**To: design team. Subject: kick-off, lidar mapping drone**

We will build a quadcopter that carries a lidar scanner for survey firms. They buy it through instrument dealers, who also repair it. Crews of two drive to quarries, corridors and building sites, unpack, fly several batteries and drive home. Plan for 100 a year.

**Flight**
- Rated payload 1.2 kg; take-off mass 5.5 kg.
- 30 minutes' hover on one 22.2 V battery, at 670 W and about 3,300 rpm. Sites lie near houses.
- Full thrust 30 N per rotor, for gusts.
- Landings at three times the weight.

**Survey**
- The scanner is fixed: 0.57 kg, 100 mm in diameter, 82 mm long, with four M3 threads on a 76 mm circle and two 4 mm dowel seats in its rear face. It spins about the line of flight.
- It needs a clear view of the ground to 35° either side of straight down.
- A mapping camera and an inertial unit must keep their angle to it when the payload comes off.
- Heading comes from satellites, even at standstill. The receiver needs two antennas at least 200 mm apart.

**Field use**
- Everything packs into the dealers' case, 760 x 460 x 460 mm inside.
- Crews change the battery by hand, and a damaged arm within five minutes without a toolbox.
- 70 mm of ground clearance, for stubble.
- Outdoor use, including a shower on the way home.
- Remote identification and navigation lamps, as flight rules require.

**Cost**
Aim for a build cost of 7,000 euros without scanner, camera and inertial unit.

**Means**
We are a small aircraft and instrument maker, with assembly, electronics, machining, sheet metal and printing in house. Local suppliers offer moulding, casting, composites, extrusion, forming, welding and coating.

**Design reasoning**

I start with the air. At 6.0 kg, which I use for sizing in case the 5.5 kg slips, each rotor lifts 6.0 x 9.81 / 4 = 14.7 N. A 470 mm propeller sweeps 0.173 m², so the ideal power is 14.7^1.5 / √(2 x 1.225 x 0.173) = 87 W. If the blades reach 0.6 of ideal, and motor and controller 0.85, four rotors take about 680 W. A 380 mm propeller would take 470/380 times as much, 840 W, and drain 420 Wh in exactly 30 minutes with no reserve. So I take 470 mm propellers and a 420 Wh pack of 24 cells, six in series and four in parallel.

Hover then asks 87 / 0.6 = 145 W at 3,300 rpm, or 0.42 N m. Full thrust of 30 N asks about 420 W at 4,700 rpm, or 0.85 N m. A bought 5208 stator gives 0.55 N m continuously and 0.9 N m at peak, so it drives the propeller directly; a reducer would only add mass and noise. At 280 rpm/V, 0.85 N m draws 25 A, within the 35 A controller. The four together draw some 90 A from the battery, under its 125 A fuse and 120 A socket.

**An aircraft wider than its case**

The motors stand 513 mm apart across and 548 mm along, which leaves 43 mm between blade tips at the closest. From tip to tip the aircraft measures 1.22 m, so the arms must fold or come off. A folding arm would pack, but a damaged one must be changed in the field, so it would need a release and a plug besides its hinge. I make the arms detachable and let one joint do everything. A keyed spigot, 20 mm in diameter and 30 mm deep, enters a socket; a hand-turned M26 collar draws its flange home; a plug inside carries power and signal. The key enters before the contacts and the collar's thread. Turned over, the same socket serves the other hand, and its keyway then refuses an arm with the wrong direction of rotation.

Thrust bends the joint by 30 N x 227 mm = 6.8 N m. The arm is a bought carbon tube, 20 x 18 mm. At its inner end the moment is 6.2 N m on a section modulus of 270 mm³, which gives 23 MPa. The bonded aluminium stub inside it sees about the same. Stiffness and handling set these sizes, not strength.

The motor sits in a milled aluminium pod at the tube's end, with its controller below the floor and lamps under a white dome. Air passes through slots in pod and bell. Rain will too, so the pod has two weep holes and the phase leads pass a raised grommet. Two 6 x 15 x 5 mm bearings carry the shaft. The upper one bears thrust against a lip in the motor base; the lower slides on a wave washer.

**What carries the load**

A load-bearing carbon shell would be light, but it would need lay-up tools and hand work, and the battery door and the roof opening would cut through it. I use a chassis of two 6 mm aluminium side frames, joined by a bulkhead and two 1.5 mm sheets. The arms' sockets and the legs' elbows bolt straight to the frames. Frames and sheets are laser-cut, with their accurate holes made in a jig, so they need no dies.

The battery slides into this tunnel from the tail. On the roof it would stand among the antennas, and under the belly it would take the payload's place. Two spring latches hold it, and notches in the tail admit it one way up only.

The fuselage skin then carries only itself, the antennas and a few small devices. Twelve nylon designs cover the aircraft, battery, lamps and payload. If a mould costs 8,000 euros, twelve cost 96,000 euros, or 960 euros on each of the first hundred aircraft: nearly a seventh of the cost aim. I sinter them in PA12, with fuselage walls of 1.8 mm, and accept the filling and painting of the grey ones. Lips inside the seams align the halves. The roof cover lies on a foam gasket and comes off with four screws, for access to the boards.

**Seeing past the legs**

The scanner's axis lies 130 mm above the ground, and the skids stand 158.5 mm to either side. That puts each skid 52.6° from straight down. Less its own radius and the width of the scanner's lenses, 42° stays clear. Skids 110 mm out would leave about 30°, so the wide track stays. The legs splay by 19° to reach it.

A landing at three times the weight is 90 N on each skid. At the top of the 16 x 14 mm carbon leg this gives 90 N x 78 mm = 7.0 N m, or 42 MPa. The welded aluminium elbow carries it to the frame, where the moment is 90 N x 108.5 mm = 9.8 N m. It opens the joint at the bottom, so the two M4 screws sit low in the foot. Legs come off by the same kind of keyed spigot and collar, without a plug.

**Three instruments, one angle**

Dampers between scanner and inertial unit would let their angle wander, so the payload's dampers all sit above it. A 6 mm backplate takes the scanner on its front. On its back it carries a milled shelf with camera and inertial unit, and every joint is dowelled. The payload comes off as one, with its calibration.

It hangs on a 3 mm plate below the belly. The plate rides on four gel bushes with through screws, whose ferrule flanges can't pass the plate if the gel tears. Alone, the 2.5 mm of nylon floor above them would relax under the screws and leave the payload to their thread lock. So an aluminium sleeve, 5 mm in diameter, is pressed through the floor at each screw and takes the clamping force. Four studs enter keyholes and slide 12 mm forward, and two spring fingers click in behind the rear pair. A screw turned by a coin then pins the payload and takes up its play. Ten spring contacts stand in one row across the slide, so that none wipes over another's pad.

**Cables, assembly, service**

Battery leads run up through the deck to the power board. Each arm has its own XT30 socket there, then two power leads and a signal pair through the tube. Coaxial leads run under the roof to two satellite antennas and, between them, the identification antenna. The radio's fins stand through the floor of a lower module, in open air.

I fit sockets and elbows to the side frames and set these on the floor plate, then add bulkhead, deck and boards. Lower hull, module and damper plate follow from below; upper hull and roof close from above. Arms, legs, payload and battery are built aside and go on last, so a dealer can replace each as a unit.

**Check against the brief**

- Rated payload 1.2 kg: missed; the finished payload is estimated at 1.27 kg. 70 g must come out of its backplate, shelf, pylon and top plate; how, without letting the angles wander, has to be worked out.
- Take-off mass 5.5 kg: missed. Fuselage 1.41, arms 1.28, legs 0.16, battery 1.89 and payload 1.27 make 6.0 kg. The metal chassis and detachable joints cost mass. The lighter payload leaves 5.9 kg. The chassis weighs about 0.4 kg and would save under 0.2 kg in carbon of the same thickness, so I ask the buyer whether 5.9 kg may stand.
- Hover at 670 W: missed by my estimate, with 680 W for the rotors and some 35 W for electronics and payload. At 5.9 kg it is still about 700 W, which I put to the buyer with the mass. 30 minutes at 3,300 rpm: to be tested; they would use about 360 of 420 Wh.
- Noise near houses: to be tested.
- 30 N per rotor: not shown, to be tested; the stator's peak torque is only about 5% above an estimate that rests on assumed blade efficiency. If the thrust falls short, a stronger stator must go in.
- Landing at three times the weight: the leg tubes, at 42 MPa, are well inside what carbon takes; the complete legs are to be drop-tested.
- Scanner's mounting: met, with four M3 screws on a 76 mm circle and two 4 mm dowels.
- Clear view 35°: met, 42°.
- Angles kept when the payload comes off: met by the dowelled assembly; its calibration is to be tested.
- Antennas 200 mm apart: met, 235 mm. Heading at standstill: to be tested.
- Case: every piece is under 500 mm long; the packing layout is to be tested.
- Battery by hand: no tool needed, and about 8 N bends each latch the 1.3 mm that frees it; the pull on the power socket is to be tested. Arm in five minutes: no tool needed; the time is to be tested.
- Ground clearance 70 mm: met, 78 mm under the camera ring.
- Shower: to be tested.
- Identification and lamps: fitted; approval is to be tested.
- 7,000 euros: not costed; parts and labour have to be priced before release. Sintered shells, laser-cut frames, bought stators and bought tubes serve it.

Two weak spots remain. The wave washer's preload drops from 15 N to an estimated 10 N once the bearings' play is taken up; its seat must become about 0.13 mm shallower to restore it. And the aircraft has no emergency stop, only the power button in its chin; in use the motors are stopped from the remote. Reaching for that button brings a hand close to the front propellers, so the autopilot must stop the motors by itself whenever the aircraft stands on the ground without a link, also after it has lost the link in flight and landed. That has yet to be set, and tested before release. The lighter payload is not in the model that follows yet.

design.py (build123d, millimetres) builds the pieces and their assembly, and ends with product, the parts list, where each made piece names the folder of its shop programs. Part 1 of 4:

FILE: design.py
"""Survey quadcopter with an underslung lidar. The nose points to -y, the aircraft's left is +x."""
import math
from functools import cache

from build123d import *


# ---------------------------------------------------------------- layout
ARM_HEIGHT, ARM_ANGLE = 311, 45
ARM_OFFSET = 17.5                         # each arm's axis crosses the centre line this far from the middle
MOTOR_STATION = 363                       # stations are measured along the arm from that crossing
CORNERS = [(-1, -1), (1, -1), (1, 1), (-1, 1)]
CORNER_NAMES = ["front right", "front left", "rear left", "rear right"]
PROP_ANGLES = [225, 307, 336, 272]
SIDES = (1, -1)
PRINT_GAP, SEAM_GAP, LEAD_IN = 0.2, 0.4, 0.5                    # a seam closes round a long sintered piece
SEAL_CORD, SEAL_GLAND, SEAL_GROOVE_W = 1.5, 1.2, 2              # O-rings, squeezed by a fifth
PITCH = {2: 0.4, 2.5: 0.45, 3: 0.5, 4: 0.7, 6: 1}
CLEAR = {2: 2.4, 2.5: 2.9, 3: 3.4, 4: 4.5}
SINK = 2.24                               # head of ISO 10642 over its thread
DOWEL_D, DOWEL_L, DOWEL_PRESS, DOWEL_SLIP = 4, 10, 0.02, 0.03   # ISO 2338
DOWEL_POSITION = 0.05                                           # of pairs that meet two round holes
PIN_GLUE, DRAIN_D = 0.05, 2.5
TAPPING_PILOT = {2.2: 1.7, 2.9: 2.3}
BOARD_T, SHEET_T = 1.6, 1.5

# ---------------------------------------------------------------- fuselage; heights from the arm plane
WALL, LIP_T, LIP_H = 1.8, 1.2, 3
LIP_SPANS = [(-160, -101), (-37, -10), (10, 37), (101, 117)]    # between the arm roots and legs
NOSE_Y, NOSE_HALF, NOSE_BULGE, NOSE_LEAN = -144, 32, 3, 5
TAIL_Y, TAIL_HALF = 151, 32
SHOULDER_X, SHOULDER_Y, WAIST_X = 62.5, 90, 53.5
CORNER_R, SHOULDER_R, EDGE_R = 12, 6, 3
ROOF_Z, ROOF_Y, ROOF_R_ACROSS, ROOF_R_ALONG = 84.5, 10, 92, 345
BELLY_Z, BELLY_X, BILGE_Z = -45, 52, -38
CHIN_Z, CHIN_Y = -21, 110
STUB_END, STUB_BLEND = 118, 6
STUB_FLARE = [(48, 26), (80, 22), (95, 17.6), (106, 14.6), (STUB_END, 13.2)]      # station, radius
HOOD_SEAM = [(-160, 22), (-139, 22), (-95, 44), (-95, 100)]
HOOD_SCREW_X, HOOD_SCREW_Y, HOOD_SCREW_Z = 25, -103, 46
COVER_OUTLINE = [(24, -76), (42, -52), (42, 64), (24, 88)]
COVER_SCREWS = [(s * 27, y) for s in SIDES for y in (-58, 70)]
COVER_POST, COVER_EAR_T, COVER_BOSS_D, COVER_BOSS_T, COVER_LEDGE = 25, 2, 8.2, 2.5, 4
GASKET_INSETS, GASKET_T, GASKET_GAP = (0.8, 3.3), 1.5, 1        # foam tape, squeezed by a third
PANEL_Y, PANEL_Z, PANEL_HALF, PANEL_H = -124, -29, 22, 13       # recess in the chin for lamps and button
LAMP_XS, LAMP_D, LAMP_STEM_D = (-16, -9, -2, 5), 5, 3
BUTTON_X, BUTTON_D, BUTTON_THREAD, BUTTON_L = 14, 11, 8, 14
STATUS_BOARD, STATUS_SCREW_X, STATUS_STAND = (58, 15), 25, 5
STATUS_PLUGS = {"pilot": (-13, 0), "button": (2, 0)}
BELLY_PORT, BELLY_PORT_Y = (36, 16), -82                        # cable way to the lower module
BELLY_DRAINS = [(0, -104), (0, 70), (0, 116)]

# ---------------------------------------------------------------- antennas, on 1/4-36 SMA jacks
ANTENNA_D, ANTENNA_H, ANTENNA_Y = 33.3, 50, 117.5
PEDESTAL_D, PEDESTAL_Z, PEDESTAL_T = 35, (70.5, 77), 1.5 * WALL
PEDESTAL_LOBE_D, PEDESTAL_LOBE_Y, PEDESTAL_BLEND = 22, 130, 2.5
MAST_Y, MAST_Z, MAST_D, MAST_H, MAST_FOOT_D, MAST_FOOT_H = 4, 85.5, 24, 60, 27, 16
SMA_D, SMA_PITCH, SMA_L, SMA_TAIL = 6.35, 0.706, 9, 6
SMA_NUT, SMA_RECESS, MAST_PAD_D = (8, 1.6), (11, 1.8), 56
WHIP_X, WHIP_Y, WHIP_Z = 44, -105, -84
WHIP_D, WHIP_L, WHIP_FOOT_D, WHIP_FOOT_L = 2.6, 48, 4.6, 20
WHIP_BOSS_D, WHIP_WELL, WHIP_PANEL_T = 10, (7.2, 6.5), 2
SSMA_D, SSMA_L, SSMA_BODY_L, SSMA_TAIL = 4.83, 5, 4.5, 7        # the whips' SSMA jacks, 10-36 UNS
SSMA_FLANGE, SSMA_NUT = (6.4, 1), (6.35, 1.6)

# ---------------------------------------------------------------- chassis: a tunnel round the battery
FRAME_IN, FRAME_T, FRAME_HALF_L, FRAME_HALF_H, FRAME_RAIL = 44, 6, 102, 39, 5
FRAME_OUT, FRAME_MID = FRAME_IN + FRAME_T, FRAME_IN + FRAME_T / 2
WINDOW_R = 3.5
FRAME_WINDOWS = [((12, 56), (-34, 34)), ((71, 98), (-34, -17)), ((71, 98), (17, 34)), ((86, 98), (-13, 13))]
RAIL_YS, HULL_SCREW_Y = (-82, -44, 44, 82), 92
HANGER_YS, FLOOR_SCREW_YS = RAIL_YS[0::2], RAIL_YS[1::2]
FLOOR_Z, DECK_TOP = -FRAME_HALF_H - SHEET_T, FRAME_HALF_H + SHEET_T
FLOOR_WINDOWS = [((-38, 38), (-92, -70)), ((-34, 34), (-52, -6)), ((-34, 34), (2, 46)), ((-34, 34), (54, 94))]
DECK_Y = (-88, FRAME_HALF_L)
TRUNK_PORT, TRUNK_PORT_Y, EDGING_T = (47, 14), -75.5, 1
DECK_WINDOWS = [((-28, 28), (-44, -4)), ((-24, 24), (16, 58)), ((-13, 13), (72, 94))]
BULKHEAD_Y, BULKHEAD_SCREW_Z = -63.5, 26
BULKHEAD_WINDOWS = [((2, 33), (14, 34)), ((2, 33), (-34, -14)), ((29, 39), (-10, 10))]
POWER_PLUG, POWER_SOCKET, POWER_SCREW_X, POWER_PLUG_L, POWER_FLOAT = (28, 10), (34, 15), 23, 8, 0.5
POWER_SOCKET_L, POWER_SOCKET_DEPTH = 15.5, 8.2
STANDOFF_D, BOARD_STANDOFF = 4.2, 6
BOARD_Z = FRAME_HALF_H + BOARD_STANDOFF
POWER_BOARD, POWER_BOARD_Y, POWER_HOLES = (84, 58), -24, (76, 50)
PILOT_BOARD, PILOT_BOARD_Y, PILOT_HOLES = (76, 58), 37, (64, 46)
PILOT_BUSH_D, PILOT_BUSH_SEAT, PILOT_BUSH_BORE, PILOT_CUSHION, PILOT_FLANGE_T = 9, 6, 4, 2, 0.5
PILOT_LIFT = PILOT_FLANGE_T + PILOT_CUSHION
RECEIVER, RECEIVER_Y, RECEIVER_HOLES = (46, 28, 9), 84, 38
BATTERY_PADS = {"+": (-7, -22), "-": (7, -22)}
BATTERY_WIRE_HOLE, ARM_PIN_HOLE = 4.4, 1.8
ARM_PAD_X, ARM_PAD_YS, ARM_PLUG_H = 37, {"+": 7.5, "-": 12.5}, 11    # XT30 sockets; the leads leave their plugs sideways
POWER_PLUGS = {"obstacle": (-26.5, -24), "battery": (-17, -24), "payload": (0, -12), "radio": (18.2, -24), "range": (29, -24), "pilot": (0, 24)}
PILOT_PLUGS = {"power": (0, -22), "status": (-20, -22), "receiver": (0, 22), **{name: (sx * 31, sy * 10) for name, (sx, sy) in zip(CORNER_NAMES, CORNERS)}}
PLUG_H = 4.1                                                    # JST GH, top entry

# ---------------------------------------------------------------- battery: 6S4P of 21700 cells, slid in from the tail
CASE_HALF, CASE_Z, CASE_LID_T, CASE_LEAD_IN, PACK_PLAY = 43.6, (-39, 38.6), 4, 2.5, 0.5
BUFFER, BUFFER_X, BUFFER_GAP = (8, 3, 16), 23.5, 2.2            # foam, squeezed by a quarter
CASE_OVERTRAVEL = 1                                             # free way past the latched place, so that both barbs click in
CASE_FRONT, TAIL_SEAM_Y = BULKHEAD_Y + FRAME_T / 2 + BUFFER_GAP, 121
CASE_SCREWS = [(sx * 39.8, z) for sx in SIDES for z in (-35, 34.6)]
CELL_D, CELL_L, CELL_PITCH, CELL_ROWS, CELL_COLUMNS, HOLDER_T = 21, 70, 21.6, 3, 8, 1.6
LATCH_ROOT, LATCH_Z, LATCH_BARB, LATCH_PAD_Y, LATCH_SLOT, LATCH_T = 72, (-34, -15), 1.3, 105, 0.8, 2.9
LATCH_CATCH_Y, LATCH_BARB_Z, LATCH_SWING = FRAME_WINDOWS[1][0][1], (-30.5, -20.5), 3.8
LATCH_DISH_X, LATCH_DISH_Y = 45.5, (106.5, 117.5)               # a flat for the fingertip, and behind it a ridge to pull on
HANDLE_HALF, HANDLE_Y, HANDLE_Z = 24, (128, 146), (-14, 4, 16)  # floor and lip; sill, lip and roof

# ---------------------------------------------------------------- arm coupling; stations along the arm
SOCKET_D, SOCKET_WAIST_D, SOCKET_WAIST, SOCKET_END = 26, 23.2, (100, 128), 136
SOCKET_FOOT = FRAME_OUT / math.cos(math.radians(ARM_ANGLE))
SOCKET_SCREWS = [(u, z) for u in (-1, 8) for z in (-7, 7)]
SOCKET_THREAD_DEPTH, SOCKET_ROOM_D, SOCKET_ROOM, SOCKET_PORT, SOCKET_PORT_W = 7, 14, 91, (84.5, 97), 9
COLLAR_THREAD, COLLAR_PITCH, COLLAR_GRIP = 26, 1.5, 6
COLLAR_D, COLLAR_NOSE_D, COLLAR_SPAN, COLLAR_NOSE_L = 30.4, 28, (118.7, 148), 4
COLLAR_FLUTES, COLLAR_FLUTE_D, COLLAR_FLUTE_DEPTH = 18, 6, 0.8
SPIGOT_D, SPIGOT_L, SPIGOT_BORE, SPIGOT_PLAY = 20, 30, 15, 0.04                     # H8/f7
FLANGE_D, FLANGE_T, SLEEVE_D = 24.2, 3, 22
SEAL_STATION, SEAL_BORE, SEAL_GROOVE_D = 122, 17, SPIGOT_D - 2 * SEAL_GLAND
COLLAR_PLAY, COLLAR_LEAD_IN = 0.2, (0.3, 1)
BRAKE_STATION, BRAKE_BORE, BRAKE_GROOVE_D = 143.5, 19.5, SLEEVE_D + COLLAR_PLAY - 2 * SEAL_GLAND    # an O-ring brakes the collar
KEY_D, KEY_L, KEY_SLOT, KEY_BACK, KEY_FLARE = 3, 5, 3.1, 8, 1                       # the key leads the contacts and the collar's thread
PLUG_L, PLUG_PINS = 9, [(-3.4, -1.5, 3.5), (3.4, -1.5, 3.5), (-1.5, 3.8, 1), (1.5, 3.8, 1)]
PLUG_SEAT_D, PLUG_PLAY, PLUG_PIN_L, PLUG_GAP, RECEPTACLE_L = 16, 0.1, 6, 0.3, 7.7
SET_SCREW_L, SET_SCREW_TOP = 4, 9.8
TUBE_D, TUBE_BORE, TUBE_START, BOND_L, GLUE_LINE = 20, 18, 155.5, 30, 0.1
TUBE_PIN_D, TUBE_PIN_L, TUBE_PIN_IN = 2, 4, 20                                      # a pin at each end sets the rotor upright

# ---------------------------------------------------------------- motor pod; origin on the rotor axis, in the arm plane
POD_D, POD_Z, POD_WALL, POD_FLOOR = 60, (0.5, 15.5), 1.5, (6, 8)
POD_ROOM_D, POD_EAR_W, POD_EAR_R, POD_EAR_ANGLES, POD_INNER_R = 55.6, 7, 21, (0, 100, -100), 3.5
POD_SEAT_D, POD_SEAT_TOP, POD_CENTRE_HOLE = 35, 10, 13
NECK_D, NECK_END, NECK_DEPTH, NECK_BLEND = 22, -67, 25, 4
SCALLOP = [(31.2, POD_Z[0]), (39, -11.5)]                       # radius, height
NECK_RING_W, NECK_RING_DEPTH, NECK_RING_SWEEP = 0.4, 0.2, 260
LUG_L, LUG_W, LUG_Z, LUG_R, LUG_CORNER_R = 14, 8, -18, 2, 1.5
SLIT_W, SLIT_L, SLIT_SAW_D, SLIT_TOP = 0.4, 10, 40, -8.5        # the lugs meet before the thin neck yields
CLAMP_XS, CLAMP_Z = (-63, -57), -15
WIRE_HOLE_D, WIRE_YS, WIRE_Z = 3.5, (-4.6, 0, 4.6), 3.3
PHASE_HOLE_D, PHASE_HOLE_R, PHASE_HOLE_ANGLE = 7.5, 22.3, -65
PHASE_GROMMET, PHASE_GROMMET_H = (9.5, 5.5), (0.6, 3.5)         # it stands above the vents' sills
NECK_PIN_X = NECK_END + NECK_DEPTH - TUBE_PIN_IN
WEEP_ANGLES, WEEP_Z = (157.5, -157.5), 9
VENT_COUNT, VENT_H, VENT_CUTTER_D, VENT_PATH_R, VENT_SWEEP = 8, 2.8, 12, 32.6, 10   # square-ended slots
POD_VENT_Z, BELL_VENT_Z = 10.2, 23.8
HOOK_ANGLES, HOOK_Z, HOOK_W, HOOK_T, HOOK_BARB, HOOK_POCKET = (45, 135, 225, 315), 3, 8, 1, 0.4, 0.8
DOME_BOTTOM, DOME_BOTTOM_D, DOME_RIM, DOME_WALL = -9, 52, 1.5, 1.2
DOME_DRAIN_D, DOME_NOTCH, DOME_NOTCH_ANGLE = 1.5, (8, 1), 112
LAMP_BOARD_D, LAMP_PLUG = 50, (8, 10)
ESC, ESC_X = (12, 22, 5), -19                                   # clear of the motor's screws

# ---------------------------------------------------------------- outrunner, 24 slots and 28 poles
BASE_Z, BASE_D, BASE_T, BASE_TOP, BASE_SHOULDER_D, MOTOR_CIRCLE = 9, 32, 4, 25, 20, 25
BEARING_BORE, BEARING_D, BEARING_W, BEARING_ZS = 6, 15, 5, (9, 19)                  # 696
RING_DS = (8.9, 9.4)                                                                # where its inner and outer ring part
STATOR_D, STATOR_BORE, STATOR_Z, STATOR_H, STATOR_SLOTS, STATOR_YOKE_D, COIL_HEAD = 52, 18, 16, 8, 24, 30, 2.2
STATOR_TOOTH_W = 2.2
MAGNET_RING_D, MAGNET_T, MAGNET_POLES, AIR_GAP = 57.6, 1, 28, 0.3                   # behind the magnets the ring is back iron
BELL_CEILING, BELL_TOP, BELL_TOP_D, BELL_ROOM_D, BELL_HUB_D, BELL_HUB_TOP = 27, 29, 57.6, 55.6, 22, 31
BELL_WINDOW_D, BELL_WINDOW_R = 11, 19
SHAFT_END, SHAFT_SHOULDER_D, SHAFT_FLANGE_D, SHAFT_FLANGE_Z, SHAFT_PILOT_D, SHAFT_TOP = 4.8, 8, 18, (25.5, 28.7), 4, 36
SHAFT_K5, SEAT_PLAY, REGISTER_PLAY = 0.004, 0.02, 0.03
WAVE_WASHER, WAVE_FREE, WAVE_ROOM = (14.8, 12, 0.2), 1.2, (15.2, 0.8)               # outside, bore, strip; its seat under the lower bearing
SPACER_D, SPACER_T, CLIP_GROOVE_D, CLIP_T, CLIP_PLAY = 8.5, 2, 5, 0.7, 0.2          # DIN 6799; it backs up the pressed rings
PROP_HUB_D, PROP_HUB_T, PROP_SCREW_R, PROP_HOLE_D, PROP_DISC_D, PROP_DISC_T = 26, 4, 6, 3.2, 20, 2.5
# radius, leading edge, trailing edge, drop of the trailing edge, thickness
BLADE = [(8, 9, -9, 0.4, 3.2), (22, 10, -11, 2, 3.2), (36, 13, -18, 5.5, 3.2), (50, 16.5, -26, 11, 3.2), (66, 19, -29, 14, 3.2), (90, 20, -27, 12, 2.9),
         (125, 20, -23, 8.2, 2.4), (160, 20, -17, 5.4, 2), (195, 19, -10, 3.6, 1.6), (216, 17, -6, 2.6, 1.3), (228, 12, -3.5, 1.5, 1), (235, 2, -2, 0.3, 0.6)]
BLADE_RISE, BLADE_CAMBER = 1.5, 0.04

# ---------------------------------------------------------------- legs; stations from the skid's axis up the leg
SKID_X, SKID_HALF_L, SKID_TUBE, SKID_SLEEVE_D, SKID_SQUEEZE = 158.5, 159, (10, 8), 17.5, 0.3
LEG_SPLAY, ROOT_SPLAY, KNEE = 19.3, 55, 278
LEG_TUBE, LEG_SPAN = (16, 14), (8, 237)
TEE_HALF_L, TEE_BARREL_D, TEE_STEM_D, TEE_TOP, TEE_FLANK = 10, 14.5, 19.6, 28, 20
TEE_SCREW, TEE_EAR, TEE_EAR_R = (12.8, 24.5), 7, 1.5
TEE_SLIT_W, TEE_SAW_D, TEE_SAW_AT = 1.5, 32, (21, 21)
LEG_PIN_IN = 11                                                 # a pin at each end of the tube keeps the skid in line
ELBOW_MOUTH, ROOT_BAR, ROOT_NECK_D, ROOT_CONE_D, ROOT_CONE = 256, 18, 17.6, 26, (3, 20)
ROOT_SCREW_Y, ROOT_SCREW_DROP, ROOT_DOWEL_RISE, ROOT_THREAD = 5, 5, 3.5, 7.2
ELBOW_SOCKET_D = 18.6                                           # thicker where the weld softens it
LEG_THREAD, LEG_PITCH, LEG_GRIP, ELBOW_BORE = 20, 1, 6, 12
LEG_KEY_BACK, LEG_KEY_SLOT_L = 6.5, 8.5                                             # off its key, a leg stops 2 short of the collar's thread
LEG_SPIGOT_D, LEG_SPIGOT_L, LEG_SPIGOT_BORE, LEG_FLANGE_D, LEG_FLANGE_T, LEG_SLEEVE_D, LEG_BOND_L = 14, 17, 8, 18.7, 2.5, 17, 22
LEG_BRAKE_STATION, LEG_BRAKE_BORE, LEG_BRAKE_GROOVE_D = 250, 14.5, LEG_SLEEVE_D + COLLAR_PLAY - 2 * SEAL_GLAND
LEG_COLLAR_D, LEG_COLLAR_START, LEG_COLLAR_TOP = 22.6, 247, 265
LEG_FLUTES, LEG_FLUTE_D, LEG_FLUTE_DEPTH, LEG_FLUTE_L = 12, 3, 0.45, 8.5

# ---------------------------------------------------------------- lower module; heights from the arm plane
MODULE_FRONT, MODULE_REAR, MODULE_HALF, MODULE_KNEE_Y = -149, 51, 48.5, -110
MODULE_Z, POD_BOX_Z, MODULE_BROW_Z, MODULE_TOP = -71, -95, -49, -39
MODULE_CHAMFER, MODULE_RAMP_Y, MODULE_WALL, MODULE_R = (11, 9), -124, 2, 2.5
LENS_Z = -69.5
MODULE_SEAM = [(-170, LENS_Z), (-137, LENS_Z), (MODULE_KNEE_Y, -61.5), (-SHOULDER_Y, -56.5), (70, -56.5)]
RIB_OUT, RIB_HALF, BROW_HALF, BROW_OUT = 1.3, 1.5, 12, 1.6
FLANK_RIB_Y, FLANK_RIB_Z = (-85, -73), (-62, -41)
MODULE_SCREW = (31, -124, -68)
SENSOR_X, SENSOR, SENSOR_R, SENSOR_OUT, SENSOR_EYE_D, SENSOR_EYE_PITCH = -30.5, (30, 18, 33), 6, 2.5, 11, 17.5
CAMERA, CAMERA_LENS_D, CAMERA_RING_D, CAMERA_OUT = 19, 13, 17.5, 3.5
RANGER_AT, RANGER, RANGER_LENS_D = (23, -137), (22, 14, 12), 10
RADIO_Y, RADIO, RADIO_HOLES = 6, (56, 70, 10), (48, 62)
RADIO_FINS, RADIO_FIN_PITCH = (42, 52, 7), 5                                        # they stand through the floor, in the open air
COMPASS, COMPASS_X, COMPASS_Z = (18, 5, 12), 33, -60                                # far from the battery and its leads
MODULE_PORT_D, MODULE_PORT_Y, MODULE_DRAIN = 14, -61, (-8, -128)
UNIT_SEAT, UNIT_THREAD = 3, 4                                                       # plastic under an M2 head, thread in a bought unit
HANGER_L, HANGER_AF, TUB_SLEEVE_D, DAMPER_D, DAMPER_H = 28, 5.5, 5, 12, 10
DAMPER_SEAT, DAMPER_BORE, DAMPER_CUSHION, DAMPER_FLANGE_T = 8, 5, 4, 1              # the cushion under the plate carries the payload
MOUNT_T, MOUNT_HALF, MOUNT_SPAN, MOUNT_R = 3, 56, (-90, 52), 10
MOUNT_Z = MODULE_Z - DAMPER_H - MOUNT_T
MOUNT_WINDOWS = [((-30, 30), (-82, -52)), ((-30, 30), (-4, 46))]
KEYHOLE_TRAVEL, CONTACT_PORT = 12, (22, 8)
CATCH_W, CATCH_NOSE_D, CATCH_BARB, CATCH_GAP, CATCH_ROOT, CATCH_SWING = 1.4, 3, 0.6, 1.2, 43, 1.8    # spring fingers

# ---------------------------------------------------------------- payload; heights from the lidar's axis
LIDAR_HEIGHT, LIDAR_D = 130, 100
LIDAR_FRONT, LIDAR_WINDOW, LIDAR_FINS, LIDAR_REAR = -104.5, (-101, -54), (-39, -27), -23
LIDAR_FIN_COUNT, LIDAR_FIN_DEPTH, LIDAR_CIRCLE, TURRET_D, TURRET_SHAFT_D = 28, 6, 76, 88, 10
HOUSING_D, HOUSING_REAR, HOUSING_WALL, HOUSING_EDGE_R = 102, 54, 2, 4
HOUSING_EAVE, HOUSING_RIDGE, HOUSING_SLOPE = (38, 34), (25, 60), ((0, 64), (54, 46))
HOUSING_VENT_Y, HOUSING_VENT_Z, HOUSING_VENT_PITCH, HOUSING_VENT_H, HOUSING_VENT_LS = 15, -5.5, 4.6, 1.5, (22, 27, 29, 27, 22)
CARD_SLOT, CARD_SLOT_Y, CARD_SLOT_ANGLE = (13, 2.2), -3, 43     # microSD
READER_SPAN, READER, CARD = (35, 48.6), (16, 4), (11, 0.8)
HOUSING_MARK, HOUSING_MARK_Y, HOUSING_MARK_ANGLE, HOUSING_MARK_DEPTH = (7, 6), -11.5, 20, 0.4
SURVEY_CAMERA_Y, SURVEY_CAMERA, SURVEY_LENS_D, SURVEY_LENS_Z, SURVEY_RING_D, SURVEY_RING_Z = 8, (44, 42, 24), 28, -45, 36, -51.5
BACKPLATE_T, BACKPLATE_TAB, BACKPLATE_SCREW_X, BACKPLATE_WINDOW_D = 6, 19, 12, 20
BACKPLATE_WINDOWS = [(-13, 12), (13, 12), (0, -32), (0, 35)]
SHELF_T, SHELF_HALF, SHELF_H, SHELF_WALL, SHELF_FRONT_T, SHELF_R = 2.5, 30, 16, 2, 4, 3.2
SHELF_CORNER, SHELF_SCREW_ZS, SHELF_DOWEL_X, SHELF_THREAD = (7, 10), (-3.5, -12.5), 15, 7
IMU, IMU_Y, IMU_SCREW_X = (20, 22, 14), 1, 13
COMPUTER, COMPUTER_Y, COMPUTER_SCREW, FAN = (54, 30, 26), 32, (22, 38), (25, 6)
PAYLOAD_Y, PYLON, PYLON_Z, PYLON_FLOOR, PYLON_WALL, PYLON_SCREWS = -28, (48, 52), 60, 3, 2, (39, 43)
PYLON_PORT_D, PYLON_PORT_Y, GROMMET_D, SADDLE_SCREW = 9, -10.5, 12, (7, -44)
PAN_HALF, PAN_CORNER, PAN_R, PAN_Z, PAN_TAPER_H, PAN_WALL, PAN_SCREW_R = 65, 56, 20, (71, 88), 6, 1.8, 31
PAN_SCREW_SINK, PAN_DIMPLE, PAN_DIMPLE_PITCH = 1, (14, 0.6), (68, 78)
TOP_PLATE_T = 2
STUD_ROWS = [(42, -39), (39, 39)]                               # front and rear differ, so that the payload goes on one way only
STUD_D, STUD_NECK_D, STUD_HEAD_D, STUD_HEAD_T, STUD_PLAY = 17, 7, 12, 3.5, 0.3      # neck and head
CONTACT, CONTACT_SCREW_Y = (25, 36), 13
CONTACT_GAP, CONTACT_PINS, CONTACT_PITCH, CONTACT_PIN_D = 0.6, 10, 2, 1
LOCK_THREAD, LOCK_NUT_SEAT, LOCK_NUT = 6, 8.7, (11, 4)                              # self-clinching nut
LOCK_X, LOCK_D, LOCK_KNOB_D, LOCK_KNOB_T, LOCK_SLOT = -44, 7, 14, 3.5, (2.2, 1.5)   # a coin turns it
LOCK_PIN_D, LOCK_PIN_L, LOCK_HOLE_D, LOCK_LAND_D, LOCK_TRAVEL, LOCK_CLIP_GROOVE_D = 3, 2.6, 3.4, 4.8, 3.2, 4
LOCK_BRAKE_Z, LOCK_BRAKE_BORE = 81, LOCK_D + 2 * PRINT_GAP - 2 * SEAL_GLAND

# ---------------------------------------------------------------- harness
CABLE_BEND, TRUNK_Y, TRUNK_Z, SIGNAL_Z = 3.3, -77.5, 61, 61.5
SOCKET_LEAD_WAY = [(98, 0), (92, 0), (87, 15), (75, 19.5), (75, 51)]                # station, height

# ---------------------------------------------------------------- places
LOW = (Align.CENTER, Align.CENTER, Align.MIN)
HIGH = (Align.CENTER, Align.CENTER, Align.MAX)
CUT, COMMON = Mode.SUBTRACT, Mode.INTERSECT
UP, DOWN, LEFT, RIGHT, AFT, FORE = (0, 0, 1), (0, 0, -1), (1, 0, 0), (-1, 0, 0), (0, 1, 0), (0, -1, 0)
ALONG_X, ALONG_Y, FLIP = Rot(0, 90, 0), Rot(-90, 0, 0), Rot(180, 0, 0)


def aim(x, y, z, way=UP):
    """The place of a screw: its head bears at x, y, z and looks this way."""
    return Plane((x, y, z), z_dir=way).location


def polar(r, angle):
    return r * math.cos(math.radians(angle)), r * math.sin(math.radians(angle))


def corners(size, x=0, y=0):
    return [(x + sx * size[0] / 2, y + sy * size[1] / 2) for sx, sy in CORNERS]


BODY, PAYLOAD = Pos(0, 0, ARM_HEIGHT), Pos(0, 0, LIDAR_HEIGHT)
ARMS = [Pos(0, sy * ARM_OFFSET) * Rot(0, 0, math.degrees(math.atan2(sy, sx))) for sx, sy in CORNERS]
# Turned over, one socket serves the other hand; its key then admits only an arm of that hand.
COUPLINGS = [arm * (Pos() if sx * sy > 0 else FLIP) for arm, (sx, sy) in zip(ARMS, CORNERS)]
FLANKS = [Rot(0, 0, 0), Rot(0, 0, 180)]
LEG = Pos(SKID_X, 0, SKID_SLEEVE_D / 2 - ARM_HEIGHT) * Rot(0, -LEG_SPLAY, 0)
KNEE_AT = (LEG * Pos(0, 0, KNEE)).position
ROOT = Pos(KNEE_AT) * Rot(0, -ROOT_SPLAY, 0)
ROOT_L = (KNEE_AT.X - FRAME_OUT) / math.sin(math.radians(ROOT_SPLAY))
ROOT_FOOT_Z = (ROOT * Pos(0, 0, ROOT_L)).position.Z
MITRE = (ROOT_SPLAY - LEG_SPLAY) / 2
SOCKET_FACE = Pos(SOCKET_FOOT, 0, 0) * Rot(0, 0, -ARM_ANGLE)
PANEL = Pos(0, PANEL_Y, PANEL_Z) * Rot(90, 0, 0)
STATUS_PLACE = PANEL * Pos(0, 0, -WALL - STATUS_STAND - BOARD_T)
POD_EARS = [polar(POD_EAR_R, a) for a in POD_EAR_ANGLES]
PHASE_HOLE = polar(PHASE_HOLE_R, PHASE_HOLE_ANGLE)
WEEP_HOLES = [Rot(0, 0, angle) * aim(POD_D / 2, 0, WEEP_Z, LEFT) for angle in WEEP_ANGLES]
STUDS = [(s * x, PAYLOAD_Y + y) for x, y in STUD_ROWS for s in SIDES]
CARD_PLACE = Rot(0, CARD_SLOT_ANGLE, 0) * Pos(0, CARD_SLOT_Y, 0)
HANGERS = [(s * FRAME_MID, y) for s in SIDES for y in HANGER_YS]
MOUNT_UNDER = ARM_HEIGHT + MOUNT_Z - LIDAR_HEIGHT                # underside of the damper plate, from the lidar's axis
CONTACT_H = (MOUNT_UNDER - PAN_Z[1] - CONTACT_GAP) / 2
BACKPLATE_REAR, SHELF_REAR = LIDAR_REAR + BACKPLATE_T, HOUSING_REAR - HOUSING_WALL
ANTENNAS = [(0, s * ANTENNA_Y, z) for s, z in zip((-1, 1), PEDESTAL_Z)]
WHIPS = [aim(s * WHIP_X, WHIP_Y, WHIP_Z, DOWN) for s in SIDES]
SENSOR_Y, CAMERA_Y = MODULE_FRONT - SENSOR_OUT + SENSOR[1] / 2, MODULE_FRONT + MODULE_WALL + 0.5 + CAMERA / 2

FRAME_ARM_SCREWS = [aim(FRAME_IN, s * (ARM_OFFSET + FRAME_OUT + u), z, RIGHT) for s in SIDES for u, z in SOCKET_SCREWS]
FRAME_LEG_SCREWS = [aim(FRAME_IN, s * ROOT_SCREW_Y, ROOT_FOOT_Z - ROOT_SCREW_DROP, RIGHT) for s in SIDES]
BULKHEAD_SCREWS = [aim(s * FRAME_OUT, BULKHEAD_Y, t * BULKHEAD_SCREW_Z, (s, 0, 0)) for s in SIDES for t in SIDES]
POWER_SCREWS = [aim(s * POWER_SCREW_X, BULKHEAD_Y - FRAME_T / 2 - 3, 0, FORE) for s in SIDES]
FLOOR_SCREWS = [aim(s * FRAME_MID, y, FLOOR_Z, DOWN) for s in SIDES for y in FLOOR_SCREW_YS]
DECK_SCREWS = [aim(s * FRAME_MID, y, DECK_TOP) for s in SIDES for y in RAIL_YS]
REAR_HULL_SCREWS = [aim(s * FRAME_MID, HULL_SCREW_Y, BELLY_Z, DOWN) for s in SIDES]
FRONT_HULL_SCREWS = [aim(s * FRAME_MID, -HULL_SCREW_Y, BELLY_Z - MODULE_WALL, DOWN) for s in SIDES]
PILOT_POINTS = corners(PILOT_HOLES, 0, PILOT_BOARD_Y)
RIGID_POINTS = [*corners(POWER_HOLES, 0, POWER_BOARD_Y), *((s * RECEIVER_HOLES / 2, RECEIVER_Y) for s in SIDES)]
BOARD_POINTS = [*RIGID_POINTS, *PILOT_POINTS]
COVER_EAR_Z = FRAME_HALF_H + COVER_POST
ROOF_SCREWS = [aim(x, y, COVER_EAR_Z + COVER_EAR_T + COVER_BOSS_T) for x, y in COVER_SCREWS]
HOOD_SCREWS = [aim(s * HOOD_SCREW_X, HOOD_SCREW_Y, HOOD_SCREW_Z, DOWN) for s in SIDES]
STATUS_SCREWS = [STATUS_PLACE * aim(s * STATUS_SCREW_X, 0, 0, DOWN) for s in SIDES]
LID_SCREWS = [aim(x, CASE_FRONT + 2, z, FORE) for x, z in CASE_SCREWS]
MODULE_SCREWS = [aim(s * MODULE_SCREW[0], *MODULE_SCREW[1:], DOWN) for s in SIDES]
SENSOR_SCREWS = [aim(SENSOR_X + 2.5 + s * 5, SENSOR_Y + 1.5, LENS_Z - SENSOR[2] / 2 - UNIT_SEAT, DOWN) for s in SIDES]
CAMERA_SCREWS = [aim(0, CAMERA_Y + s * 4.5, LENS_Z - CAMERA / 2 - UNIT_SEAT, DOWN) for s in SIDES]
RANGER_SCREWS = [aim(RANGER_AT[0] + s * 8.5, RANGER_AT[1], POD_BOX_Z, DOWN) for s in SIDES]
RADIO_SCREWS = [aim(x, y, MODULE_Z, DOWN) for x, y in corners(RADIO_HOLES, 0, RADIO_Y)]
MOUNT_SCREWS = [aim(x, y, MOUNT_Z - DAMPER_CUSHION - DAMPER_FLANGE_T, DOWN) for x, y in HANGERS]
SPRING_CONTACT_SCREWS = [aim(0, PAYLOAD_Y + s * CONTACT_SCREW_Y, MOUNT_Z + MOUNT_T) for s in SIDES]
MOTOR_SCREWS = [aim(*polar(MOTOR_CIRCLE / 2, 45 + 90 * k), POD_FLOOR[0], DOWN) for k in range(4)]
CLAMP_SCREWS = [aim(x, -LUG_W / 2, CLAMP_Z, FORE) for x in CLAMP_XS]
LAMP_SCREWS = [aim(x, y, POD_Z[0] - BOARD_T, DOWN) for x, y in POD_EARS]
PROP_HOLES = [(s * PROP_SCREW_R, 0) for s in SIDES]
PROP_SCREWS = [aim(x, y, BELL_HUB_TOP + PROP_HUB_T + PROP_DISC_T) for x, y in PROP_HOLES]
TEE_CLAMP = aim(TEE_EAR / 2, *TEE_SCREW, LEFT)
LIDAR_SCREWS = [aim(u, BACKPLATE_REAR, v, AFT) for u, v in (polar(LIDAR_CIRCLE / 2, 45 + 90 * k) for k in range(4))]
BACKPLATE_SCREWS = [aim(s * BACKPLATE_SCREW_X, LIDAR_REAR + BACKPLATE_T / 2, PYLON_Z + PYLON_FLOOR) for s in SIDES]
SADDLE_SCREWS = [aim(s * SADDLE_SCREW[0], SADDLE_SCREW[1], PYLON_Z + PYLON_FLOOR) for s in SIDES]
SHELF_SCREW_X, SHELF_MID = SHELF_HALF - SHELF_CORNER[0] / 2, -(SHELF_H + SHELF_T) / 2
SHELF_SCREWS = [aim(s * SHELF_SCREW_X, LIDAR_REAR, z, FORE) for s in SIDES for z in SHELF_SCREW_ZS]
HOUSING_SCREWS = [aim(s * SHELF_SCREW_X, HOUSING_REAR, SHELF_MID, AFT) for s in SIDES]
SURVEY_CAMERA_SCREWS = [aim(s * 18.5, SURVEY_CAMERA_Y + 4, 0) for s in SIDES]
IMU_SCREWS = [aim(s * IMU_SCREW_X, IMU_Y, 4) for s in SIDES]
COMPUTER_SCREWS = [aim(s * COMPUTER_SCREW[0], COMPUTER_SCREW[1], -SHELF_T, DOWN) for s in SIDES]
FAN_PLACE = Pos(COMPUTER[0] / 2, COMPUTER_Y, COMPUTER[2] / 2) * ALONG_X
FAN_SCREWS = [FAN_PLACE * aim(10, s * 10, FAN[1]) for s in SIDES]
TOP_PLATE_SCREWS = [aim(x, y, PAN_Z[1]) for x, y in corners(PYLON_SCREWS, 0, PAYLOAD_Y)]
PAN_SCREWS = [aim(x, PAYLOAD_Y + y, PAN_Z[0] + PAN_SCREW_SINK, DOWN) for x, y in (polar(PAN_SCREW_R, 90 * k) for k in range(4))]
PAN_GRIP = PAN_Z[1] - TOP_PLATE_T - PAN_Z[0] - PAN_SCREW_SINK   # from the heads of its screws to the plate
STUD_SCREWS = [aim(x, y, PAN_Z[1] - TOP_PLATE_T, DOWN) for x, y in STUDS]
PAD_CONTACT_SCREWS = [aim(0, PAYLOAD_Y + s * CONTACT_SCREW_Y, PAN_Z[1] - TOP_PLATE_T, DOWN) for s in SIDES]

# A dowel's place lies in the joint face, and looks from the piece that it is pressed into toward the one that it locates
LEG_DOWELS = [aim(FRAME_OUT, s * ROOT_SCREW_Y, ROOT_FOOT_Z + ROOT_DOWEL_RISE, RIGHT) for s in SIDES]
LIDAR_DOWELS = [aim(s * LIDAR_CIRCLE / 2, LIDAR_REAR, 0, FORE) for s in SIDES]
SHELF_DOWELS = [aim(s * SHELF_DOWEL_X, BACKPLATE_REAR, SHELF_MID, AFT) for s in SIDES]
CAMERA_DOWELS = [screw * Pos(0, -14, -SHELF_T) * FLIP for screw in SURVEY_CAMERA_SCREWS]
IMU_DOWELS = [aim(0, IMU_Y + s * 8, 0) for s in SIDES]


# ================================================================ shared features
def outline(points, plane=Plane.XY):
    """A closed polygon on a plane, to extrude or revolve."""
    return Face(Wire.make_polygon([plane.from_local_coords(p) for p in points]))


def mirrored(half):
    """A polygon from its right half."""
    return [*half, *((-u, v) for u, v in reversed(half) if u)]


def block(x, y, z, mode=Mode.ADD):
    """A box between two values on each axis."""
    with Locations((sum(x) / 2, sum(y) / 2, sum(z) / 2)):
        Box(abs(x[1] - x[0]), abs(y[1] - y[0]), abs(z[1] - z[0]), mode=mode)


def posts(places, d, z0, z1, mode=Mode.ADD):
    """A cylinder along z of each place, from z0 to z1."""
    with Locations(*places), Locations((0, 0, min(z0, z1))):
        Cylinder(d / 2, abs(z1 - z0), align=LOW, mode=mode)


def holes(places, d, z0, z1):
    posts(places, d, z0, z1, CUT)


def tapped(places, d, start, depth):
    """A blind thread from z = -start, with the tap drill's run-on."""
    holes(places, d, -start, -start - depth)
    holes(places, d - PITCH[d], -start, -start - depth - 2 * PITCH[d])


def countersunk(places, d, depth):
    holes(places, CLEAR[d], 0, -depth)
    with Locations(*places):
        Cone(CLEAR[d] / 2, SINK * d / 2 + 0.05, (SINK * d - CLEAR[d]) / 2 + 0.05, align=HIGH, mode=CUT)


def dowel_seats(places, d, depth):
    """A hole for the first dowel and a slot, in line with it, for the second."""
    first, second = places
    holes([first], d + DOWEL_SLIP, 0, depth)
    with BuildSketch(Plane(second.position, second.position - first.position, Plane(second).z_dir)) as slot:
        SlotCenterToCenter(0.5, d + DOWEL_SLIP)
    extrude(slot.sketch, depth, mode=CUT)


def turned(profile, axis=Axis.Z, mode=Mode.ADD):
    """A (radius, station) profile, revolved about z, x or y."""
    plane = {Axis.Z: Plane.XZ, Axis.X: Plane(Vector(), UP, AFT), Axis.Y: Plane(Vector(), DOWN, LEFT)}[axis]
    revolve(outline(profile, plane), axis, mode=mode)


def seal_groove(d, station, axis=Axis.Z):
    near, far = station - SEAL_GROOVE_W / 2, station + SEAL_GROOVE_W / 2
    turned([(d / 2, near), (d, near), (d, far), (d / 2, far)], axis, CUT)


def rounded(size, r, plane, at=(0, 0)):
    """A rounded rectangle on a plane, to extrude."""
    with BuildSketch(plane) as sketch, Locations(at):
        RectangleRounded(*size, r)
    return sketch.sketch


def windows(spans, plane, depth):
    for u, v in spans:
        extrude(rounded((abs(u[1] - u[0]), v[1] - v[0]), WINDOW_R, plane, (sum(u) / 2, sum(v) / 2)), depth, both=True, mode=CUT)


def both_ways(spans):
    return [((s * u[0], s * u[1]), v) for u, v in spans for s in SIDES]


def sideways(points, half=200, mode=Mode.ADD):
    """A (y, z) polygon, extruded across the aircraft."""
    extrude(outline(points, Plane.YZ), half, both=True, mode=mode)


def lengthways(points, y0, y1, mode=Mode.ADD):
    """An (x, z) polygon, extruded along the aircraft."""
    extrude(outline(points, Plane.XZ.offset(-y0)), y1 - y0, dir=(0, 1, 0), mode=mode)


def inset_line(points, inset):
    """An open polyline, moved to its left by inset."""
    ways = [Vector(b[0] - a[0], b[1] - a[1]).normalized() for a, b in zip(points, points[1:])]
    normals = [Vector(-w.Y, w.X) for w in ways]
    pairs = zip([normals[0], *normals], [*normals, normals[-1]])
    shifts = [(m + n) * (inset / (1 + m.dot(n))) for m, n in pairs]
    return [(p[0] + s.X, p[1] + s.Y) for p, s in zip(points, shifts)]


# ================================================================ fuselage skin
def fuselage_plan(inset, z, lean=0):
    with BuildSketch(Plane.XY.offset(z)) as plan:
        with BuildLine():
            nose, tail = NOSE_Y + lean, TAIL_Y - lean
            ThreePointArc((-NOSE_HALF, nose), (0, nose - NOSE_BULGE), (NOSE_HALF, nose))
            ThreePointArc((-TAIL_HALF, tail), (0, tail + 1), (TAIL_HALF, tail))
            for s in SIDES:
                Line((s * NOSE_HALF, nose), (s * SHOULDER_X, -SHOULDER_Y))
                ThreePointArc((s * SHOULDER_X, -SHOULDER_Y), (s * WAIST_X, 0), (s * SHOULDER_X, SHOULDER_Y))
                Line((s * SHOULDER_X, SHOULDER_Y), (s * TAIL_HALF, tail))
        make_face()
        fillet([v for v in plan.vertices() if abs(v.Y) > SHOULDER_Y + 1], CORNER_R)
        fillet([v for v in plan.vertices() if abs(v.X) > SHOULDER_X - 0.1], SHOULDER_R)
        if inset:
            offset(amount=-inset)
    return plan.sketch.face()


@cache
def roof(inset=0.0):
    """All that lies under the roof, which is curved both ways."""
    spine = Axis((0, ROOF_Y, ROOF_Z - ROOF_R_ALONG), (1, 0, 0))
    r, middle = ROOF_R_ACROSS - inset, ROOF_Z - ROOF_R_ACROSS
    with BuildPart() as p:
        with BuildSketch(Plane.XZ.offset(-ROOF_Y)):
            with BuildLine():
                x, z = polar(r, 35)
                Bezier((-x, middle + z), (0, middle + r * r / z), (x, middle + z), weights=[1, z / r, 1])
                Polyline((x, middle + z), (x, middle - 100), (-x, middle - 100), (-x, middle + z))
            make_face()
        revolve(axis=spine, revolution_arc=90)
    return p.part.rotate(spine, -45)


@cache
def cabin(inset=0.0):
    """The faceted body under its domed roof, inset from the outside."""
    with BuildPart() as p:
        extrude(fuselage_plan(inset, 0), ROOF_Z + 5)
        add(roof(inset), mode=COMMON)
        if inset < 1:
            fillet([e for e in p.edges() if e.bounding_box().min.Z > 20], EDGE_R - inset)
        loft([fuselage_plan(inset, 0), fuselage_plan(inset, BELLY_Z - 1, NOSE_LEAN)], ruled=True)
        run = (-NOSE_Y - CHIN_Y) / (CHIN_Z - BELLY_Z)
        keel = inset_line([(-CHIN_Y + BELLY_Z * run, 0), (-CHIN_Y, BELLY_Z), (CHIN_Y + 16, BELLY_Z), (CHIN_Y + 16 - BELLY_Z * run, 0)], inset)
        sideways([*keel, (200, 200), (-200, 200)], mode=COMMON)
        flare = (2 * SHOULDER_X - BELLY_X, 2 * BILGE_Z - BELLY_Z)
        bilge = inset_line([(-flare[0], flare[1]), (-BELLY_X, BELLY_Z), (BELLY_X, BELLY_Z), flare], inset)
        lengthways([*bilge, (100, 200), (-100, 200)], -200, 200, COMMON)
    return p.part


@cache
def stub(inset=0.0):
    """The flared root of an arm, along x."""
    flare = [(s, r - inset) for s, r in STUB_FLARE]
    with BuildPart() as p:
        with BuildSketch(Plane.XZ):
            with BuildLine():
                Spline(*flare)
                Polyline(flare[-1], (flare[-1][0], 0), (flare[0][0], 0), flare[0])
            make_face()
        revolve(axis=Axis.X)
    return p.part


@cache
def fuselage(inset=0.0):
    """Cabin, arm roots and antenna pedestals as one skin."""
    with BuildPart() as p:
        add(cabin(inset))
        for arm in ARMS:
            before = p.part
            add(arm * stub(inset))
            if not inset:
                fillet(new_edges(before, arm * stub(inset), combined=p.part), STUB_BLEND)
        for s, top in zip((-1, 1), PEDESTAL_Z):
            before = p.part
            with BuildSketch(Plane.XY.offset(top - PEDESTAL_T * bool(inset))):
                with Locations((0, s * ANTENNA_Y)):
                    Circle(PEDESTAL_D / 2 - inset)
                with Locations((0, PEDESTAL_LOBE_Y if s > 0 else -ANTENNA_Y)):
                    Circle(PEDESTAL_LOBE_D / 2 - inset)
            pedestal = extrude(amount=-35)
            if not inset:
                fillet(new_edges(before, pedestal, combined=p.part), PEDESTAL_BLEND)
    return p.part


@cache
def module_skin(inset=0.0):
    with BuildPart() as p:
        with BuildSketch(Plane.XY.offset(POD_BOX_Z - 5)) as plan:
            with BuildLine():
                shoulder, rear = (SHOULDER_X - 1, -SHOULDER_Y), (WAIST_X + 1.5, MODULE_REAR)
                Polyline(shoulder, (MODULE_HALF, MODULE_KNEE_Y), (MODULE_HALF, MODULE_FRONT), (0, MODULE_FRONT))
                ThreePointArc(shoulder, (WAIST_X - 0.5, 0), rear)
                Line(rear, (0, MODULE_REAR))
                mirror(about=Plane.YZ)
            make_face()
            if inset:
                offset(amount=-inset)
        extrude(amount=80)
        side = [(MODULE_FRONT - 10, POD_BOX_Z), (MODULE_RAMP_Y, POD_BOX_Z), (-SHOULDER_Y, MODULE_Z), (MODULE_REAR + 10, MODULE_Z)]
        brow = [(MODULE_REAR + 10, MODULE_TOP), (MODULE_KNEE_Y, MODULE_TOP), (MODULE_FRONT - 10, MODULE_BROW_Z - 2.5)]
        sideways([*inset_line(side, inset), *inset_line(brow, inset)], mode=COMMON)
        across, up = MODULE_CHAMFER
        for s in SIDES:
            edge = inset_line([(MODULE_HALF - 2 * across, POD_BOX_Z - up), (MODULE_HALF + 2 * across, POD_BOX_Z + 3 * up)], inset)
            lengthways([(s * x, z) for x, z in (*edge, (edge[1][0], edge[0][1]))], MODULE_FRONT - 10, MODULE_REAR, CUT)
        if not inset:
            fillet([e for e in p.edges() if e.bounding_box().min.Z < MODULE_TOP - 0.1], MODULE_R)
    return p.part


@cache
def shell():
    """The fuselage's wall, before it is parted."""
    with BuildPart() as p:
        add(fuselage())
        add(fuselage(WALL), mode=CUT)
        holes([arm * ALONG_X for arm in ARMS], SOCKET_WAIST_D + 2 * PRINT_GAP, SOCKET_WAIST[0], STUB_END + 1)
        with Locations(*(flank * ROOT for flank in FLANKS)):
            Box(ROOT_BAR + 2 * PRINT_GAP, ROOT_BAR + 2 * PRINT_GAP, ROOT_L + 6, align=LOW, mode=CUT)
        holes([(x, y) for x, y, z in ANTENNAS], SMA_D + PRINT_GAP, 60, 90)
    return p.part

@cache
def band(outer, inner):
    """A layer of the cabin between two insets, for lips."""
    with BuildPart() as p:
        add(cabin(outer))
        add(cabin(inner), mode=CUT)
    return p.part


def hood_zone(grow=0.0, mode=Mode.ADD):
    seam = inset_line(HOOD_SEAM, -grow)
    sideways([*seam, (seam[0][0], seam[-1][1])], mode=mode)


def cover_zone(grow=0.0, mode=Mode.ADD):
    with BuildSketch(Plane.XY.offset(55)) as plan:
        Polygon(*mirrored(COVER_OUTLINE), align=None)
        fillet(plan.vertices(), 10)
        if grow:
            offset(amount=grow)
    extrude(plan.sketch, 40, mode=mode)


def battery_door():
    """The opening in the tail; its notches take the latches, and so the battery one way up only."""
    block((-70, 70), (TAIL_SEAM_Y - CASE_OVERTRAVEL, 170), (CASE_Z[0] - SEAM_GAP, CASE_Z[1] + SEAM_GAP), CUT)
    block((-70, 70), (LATCH_PAD_Y - CASE_OVERTRAVEL, 170), (LATCH_Z[0] - 0.5, LATCH_Z[1] + 0.5), CUT)


def leg_tongues(gap, mode):
    """The parting dips to each leg root, so that both hulls close round it."""
    half = ROOT_BAR / 2 + gap
    for s in SIDES:
        block((s * FRAME_OUT, s * SHOULDER_X), (-half, half), (ROOT_FOOT_Z + (2 if mode == Mode.ADD else -2), 1), mode)


# ================================================================ fuselage pieces, sintered and painted
# The skin is parted in the arm plane, so that it closes round the chassis
@cache
def make_lower_hull():
    """Its lip stands up inside the upper hull: it sets the halves in line and sheds rain."""
    with BuildPart() as lip:
        for span in LIP_SPANS:
            block((-70, 70), span, (-1, LIP_H))
        add(band(WALL + PRINT_GAP, WALL + PRINT_GAP + LIP_T), mode=COMMON)
    with BuildPart() as lip_foot:
        for span in LIP_SPANS:
            block((-70, 70), span, (-LIP_H, -0.3))
        add(band(1.2, WALL + PRINT_GAP + LIP_T), mode=COMMON)
    with BuildPart() as panel:
        block((-STATUS_BOARD[0] / 2, STATUS_BOARD[0] / 2), (-160, PANEL_Y + WALL), (BELLY_Z, PANEL_Z + PANEL_H / 2 + WALL + 1))
        add(cabin(1.2), mode=COMMON)
    with BuildPart() as p:
        add(shell())
        block((-120, 120), (-170, 170), (BELLY_Z - 1, 0), COMMON)
        leg_tongues(PRINT_GAP + 0.1, CUT)
        battery_door()
        add(lip_foot.part)
        add(lip.part)
        add(panel.part)
        mouth = Plane(PANEL)
        loft([rounded((2 * PANEL_HALF, PANEL_H), 2, mouth), rounded((2 * PANEL_HALF + 8, PANEL_H + 1), 2, mouth.offset(25))], mode=CUT)
        posts(STATUS_SCREWS, 6, -BOARD_T, -BOARD_T - STATUS_STAND - 0.5)
        holes(STATUS_SCREWS, TAPPING_PILOT[2.2], 0, -7.3)
        holes([PANEL * Pos(x, 0) for x in LAMP_XS], LAMP_STEM_D + PRINT_GAP, 1, -WALL - 1)
        holes([PANEL * Pos(BUTTON_X, 0)], BUTTON_THREAD + PRINT_GAP, 1, -WALL - 1)
        seats = [(sx * FRAME_MID, sy * HULL_SCREW_Y) for sx, sy in CORNERS]
        posts(seats, 7, BELLY_Z + 1, FLOOR_Z)
        holes(seats, CLEAR[3], BELLY_Z - 1, FLOOR_Z)
        holes(HANGERS, HANGER_AF + 1.5, BELLY_Z - 1, FLOOR_Z)
        holes(BELLY_DRAINS, DRAIN_D, BELLY_Z - 1, FLOOR_Z)
        extrude(rounded(BELLY_PORT, 5, Plane.XY.offset(BELLY_Z), (0, BELLY_PORT_Y)), 3, both=True, mode=CUT)
    return p.part


@cache
def make_upper_hull():
    with BuildPart() as half:
        block((-120, 120), (-170, 170), (0, 100))
        leg_tongues(0.1, Mode.ADD)
    with BuildPart() as hood_room:
        hood_zone(PRINT_GAP)
        add(cabin(WALL + PRINT_GAP), mode=CUT)
    with BuildPart() as hood_lip:
        hood_zone(LIP_H)
        hood_zone(-LIP_H, CUT)
        add(band(1.2, WALL + PRINT_GAP + LIP_T), mode=COMMON)
        add(hood_room.part, mode=CUT)
    with BuildPart() as hood_ears:
        for s in SIDES:
            x = (s * HOOD_SCREW_X - 4, s * HOOD_SCREW_X + 4)
            block(x, (HOOD_SCREW_Y - 4, HOOD_SEAM[-1][0] + 2.5), (HOOD_SCREW_Z, HOOD_SCREW_Z + 2))
            block(x, (HOOD_SEAM[-1][0] + 0.5, HOOD_SEAM[-1][0] + 2.5), (HOOD_SCREW_Z, ROOF_Z))
        add(roof(2.6), mode=COMMON)
    with BuildPart() as cover_room:
        cover_zone(SEAM_GAP)
        add(roof(WALL + GASKET_GAP), mode=CUT)
    with BuildPart() as ledge:
        cover_zone(COVER_LEDGE)
        cover_zone(-COVER_LEDGE, CUT)
        add(roof(2 * WALL + GASKET_GAP), mode=CUT)
        posts(COVER_SCREWS, COVER_BOSS_D + 5, COVER_EAR_Z, ROOF_Z)
        add(roof(1.2), mode=COMMON)
        add(cover_room.part, mode=CUT)
        holes(COVER_SCREWS, COVER_BOSS_D + 1.4, COVER_EAR_Z + COVER_EAR_T, ROOF_Z)
    with BuildPart() as p:
        add(shell())
        add(half.part, mode=COMMON)
        battery_door()
        hood_zone(PRINT_GAP, CUT)
        cover_zone(SEAM_GAP, CUT)
        for extra in (hood_lip, hood_ears, ledge):
            add(extra.part)
        holes(COVER_SCREWS, CLEAR[3], COVER_EAR_Z - 1, ROOF_Z)
        holes(HOOD_SCREWS, CLEAR[3], 1, -2)
    return p.part


@cache
def make_nose_hood():
    with BuildPart() as bosses:
        posts(HOOD_SCREWS, 7, -2, -30)
        add(roof(1.2), mode=COMMON)
    with BuildPart() as p:
        add(shell())
        hood_zone(mode=COMMON)
        add(bosses.part)
        holes(HOOD_SCREWS, TAPPING_PILOT[2.9], -2, -10.5)
    return p.part


@cache
def make_roof_cover():
    with BuildPart() as pad:
        posts([(0, MAST_Y)], MAST_PAD_D, COVER_EAR_Z, ROOF_Z + 1)
        add(roof(2 * WALL), mode=CUT)
    with BuildPart() as p:
        cover_zone()
        add(roof(WALL), mode=CUT)
        add(pad.part)
        posts(COVER_SCREWS, COVER_BOSS_D, COVER_EAR_Z + COVER_EAR_T, ROOF_Z)
        add(roof(), mode=COMMON)
        posts([(0, MAST_Y)], MAST_FOOT_D, MAST_Z - PEDESTAL_T - 1.5, MAST_Z)
        holes([(0, MAST_Y)], 16, MAST_Z - 6, MAST_Z - PEDESTAL_T)
        holes([(0, MAST_Y)], SMA_D + PRINT_GAP, MAST_Z - 6, MAST_Z)
        holes(ROOF_SCREWS, 6.1, 0, 20)
        holes(ROOF_SCREWS, CLEAR[3], 0, -5)
    return p.part


@cache
def make_roof_gasket():
    """Stuck on the ledge; drawn at its free thickness."""
    with BuildPart() as p:
        cover_zone(-GASKET_INSETS[0])
        cover_zone(-GASKET_INSETS[1], CUT)
        add(roof(WALL + GASKET_GAP - GASKET_T), mode=COMMON)
        add(roof(WALL + GASKET_GAP), mode=CUT)
    return p.part


# ================================================================ chassis
@cache
def make_side_frame():
    """The same both ends, so that it serves either side."""
    with BuildPart() as p:
        extrude(rounded((2 * FRAME_HALF_L, 2 * FRAME_HALF_H), 2, Plane.YZ.offset(FRAME_IN)), FRAME_T)
        windows(both_ways(FRAME_WINDOWS), Plane.YZ.offset(FRAME_MID), FRAME_T)
        countersunk(FRAME_ARM_SCREWS, 3, FRAME_T)
        countersunk(FRAME_LEG_SCREWS, 4, FRAME_T)
        holes(LEG_DOWELS, DOWEL_D + DOWEL_SLIP, 0, FRAME_T)
        holes([aim(FRAME_OUT, sy * BULKHEAD_Y, sz * BULKHEAD_SCREW_Z, LEFT) for sy, sz in CORNERS], CLEAR[3], 0, -FRAME_T)
        holes([(FRAME_MID, y) for y in RAIL_YS], 3, FRAME_HALF_H, FRAME_HALF_H - FRAME_RAIL - 1)
        holes([(FRAME_MID, y) for y in (*RAIL_YS, -HULL_SCREW_Y, HULL_SCREW_Y)], 3, -FRAME_HALF_H, FRAME_RAIL + 1 - FRAME_HALF_H)
    return p.part


@cache
def make_bulkhead():
    middle = Plane.XZ.offset(-BULKHEAD_Y)
    with BuildPart() as p:
        extrude(rounded((2 * FRAME_IN, 2 * FRAME_HALF_H - 1), 2, middle), FRAME_T / 2, both=True)
        windows(both_ways(BULKHEAD_WINDOWS), middle, FRAME_T)
        extrude(rounded([v + 0.4 for v in POWER_SOCKET], WINDOW_R, middle), FRAME_T, both=True, mode=CUT)
        holes(POWER_SCREWS, 3, 0, -3 - FRAME_T)
        tapped(BULKHEAD_SCREWS, 3, FRAME_T, 7)
    return p.part


@cache
def make_floor_plate():
    with BuildPart() as p:
        extrude(rounded((2 * FRAME_OUT, 2 * FRAME_HALF_L), 3, Plane.XY), SHEET_T)
        windows(FLOOR_WINDOWS, Plane.XY, 2 * SHEET_T)
        holes([(s * FRAME_MID, y) for s in SIDES for y in (*RAIL_YS, -HULL_SCREW_Y, HULL_SCREW_Y)], CLEAR[3], 0, SHEET_T)
    return p.part


@cache
def make_deck():
    with BuildPart() as p:
        extrude(rounded((2 * FRAME_OUT, DECK_Y[1] - DECK_Y[0]), 3, Plane.XY, (0, sum(DECK_Y) / 2)), SHEET_T)
        windows(DECK_WINDOWS, Plane.XY, 2 * SHEET_T)
        extrude(rounded(TRUNK_PORT, WINDOW_R, Plane.XY, (0, TRUNK_PORT_Y)), SHEET_T, mode=CUT)
        holes([(s * FRAME_MID, y) for s in SIDES for y in RAIL_YS], CLEAR[3], 0, SHEET_T)
        holes([*BOARD_POINTS, *COVER_SCREWS], STANDOFF_D, 0, SHEET_T)
    return p.part


def make_deck_grommet():
    def layer(grow, z, height, mode=Mode.ADD):
        extrude(rounded([v + 2 * grow for v in TRUNK_PORT], WINDOW_R + grow, Plane.XY.offset(z), (0, TRUNK_PORT_Y)), height, mode=mode)

    with BuildPart() as p:
        layer(0, 0, SHEET_T)
        for z in (-EDGING_T, SHEET_T):
            layer(1.5 * EDGING_T, z, EDGING_T)
        layer(-EDGING_T, -EDGING_T, SHEET_T + 2 * EDGING_T, CUT)
    return p.part
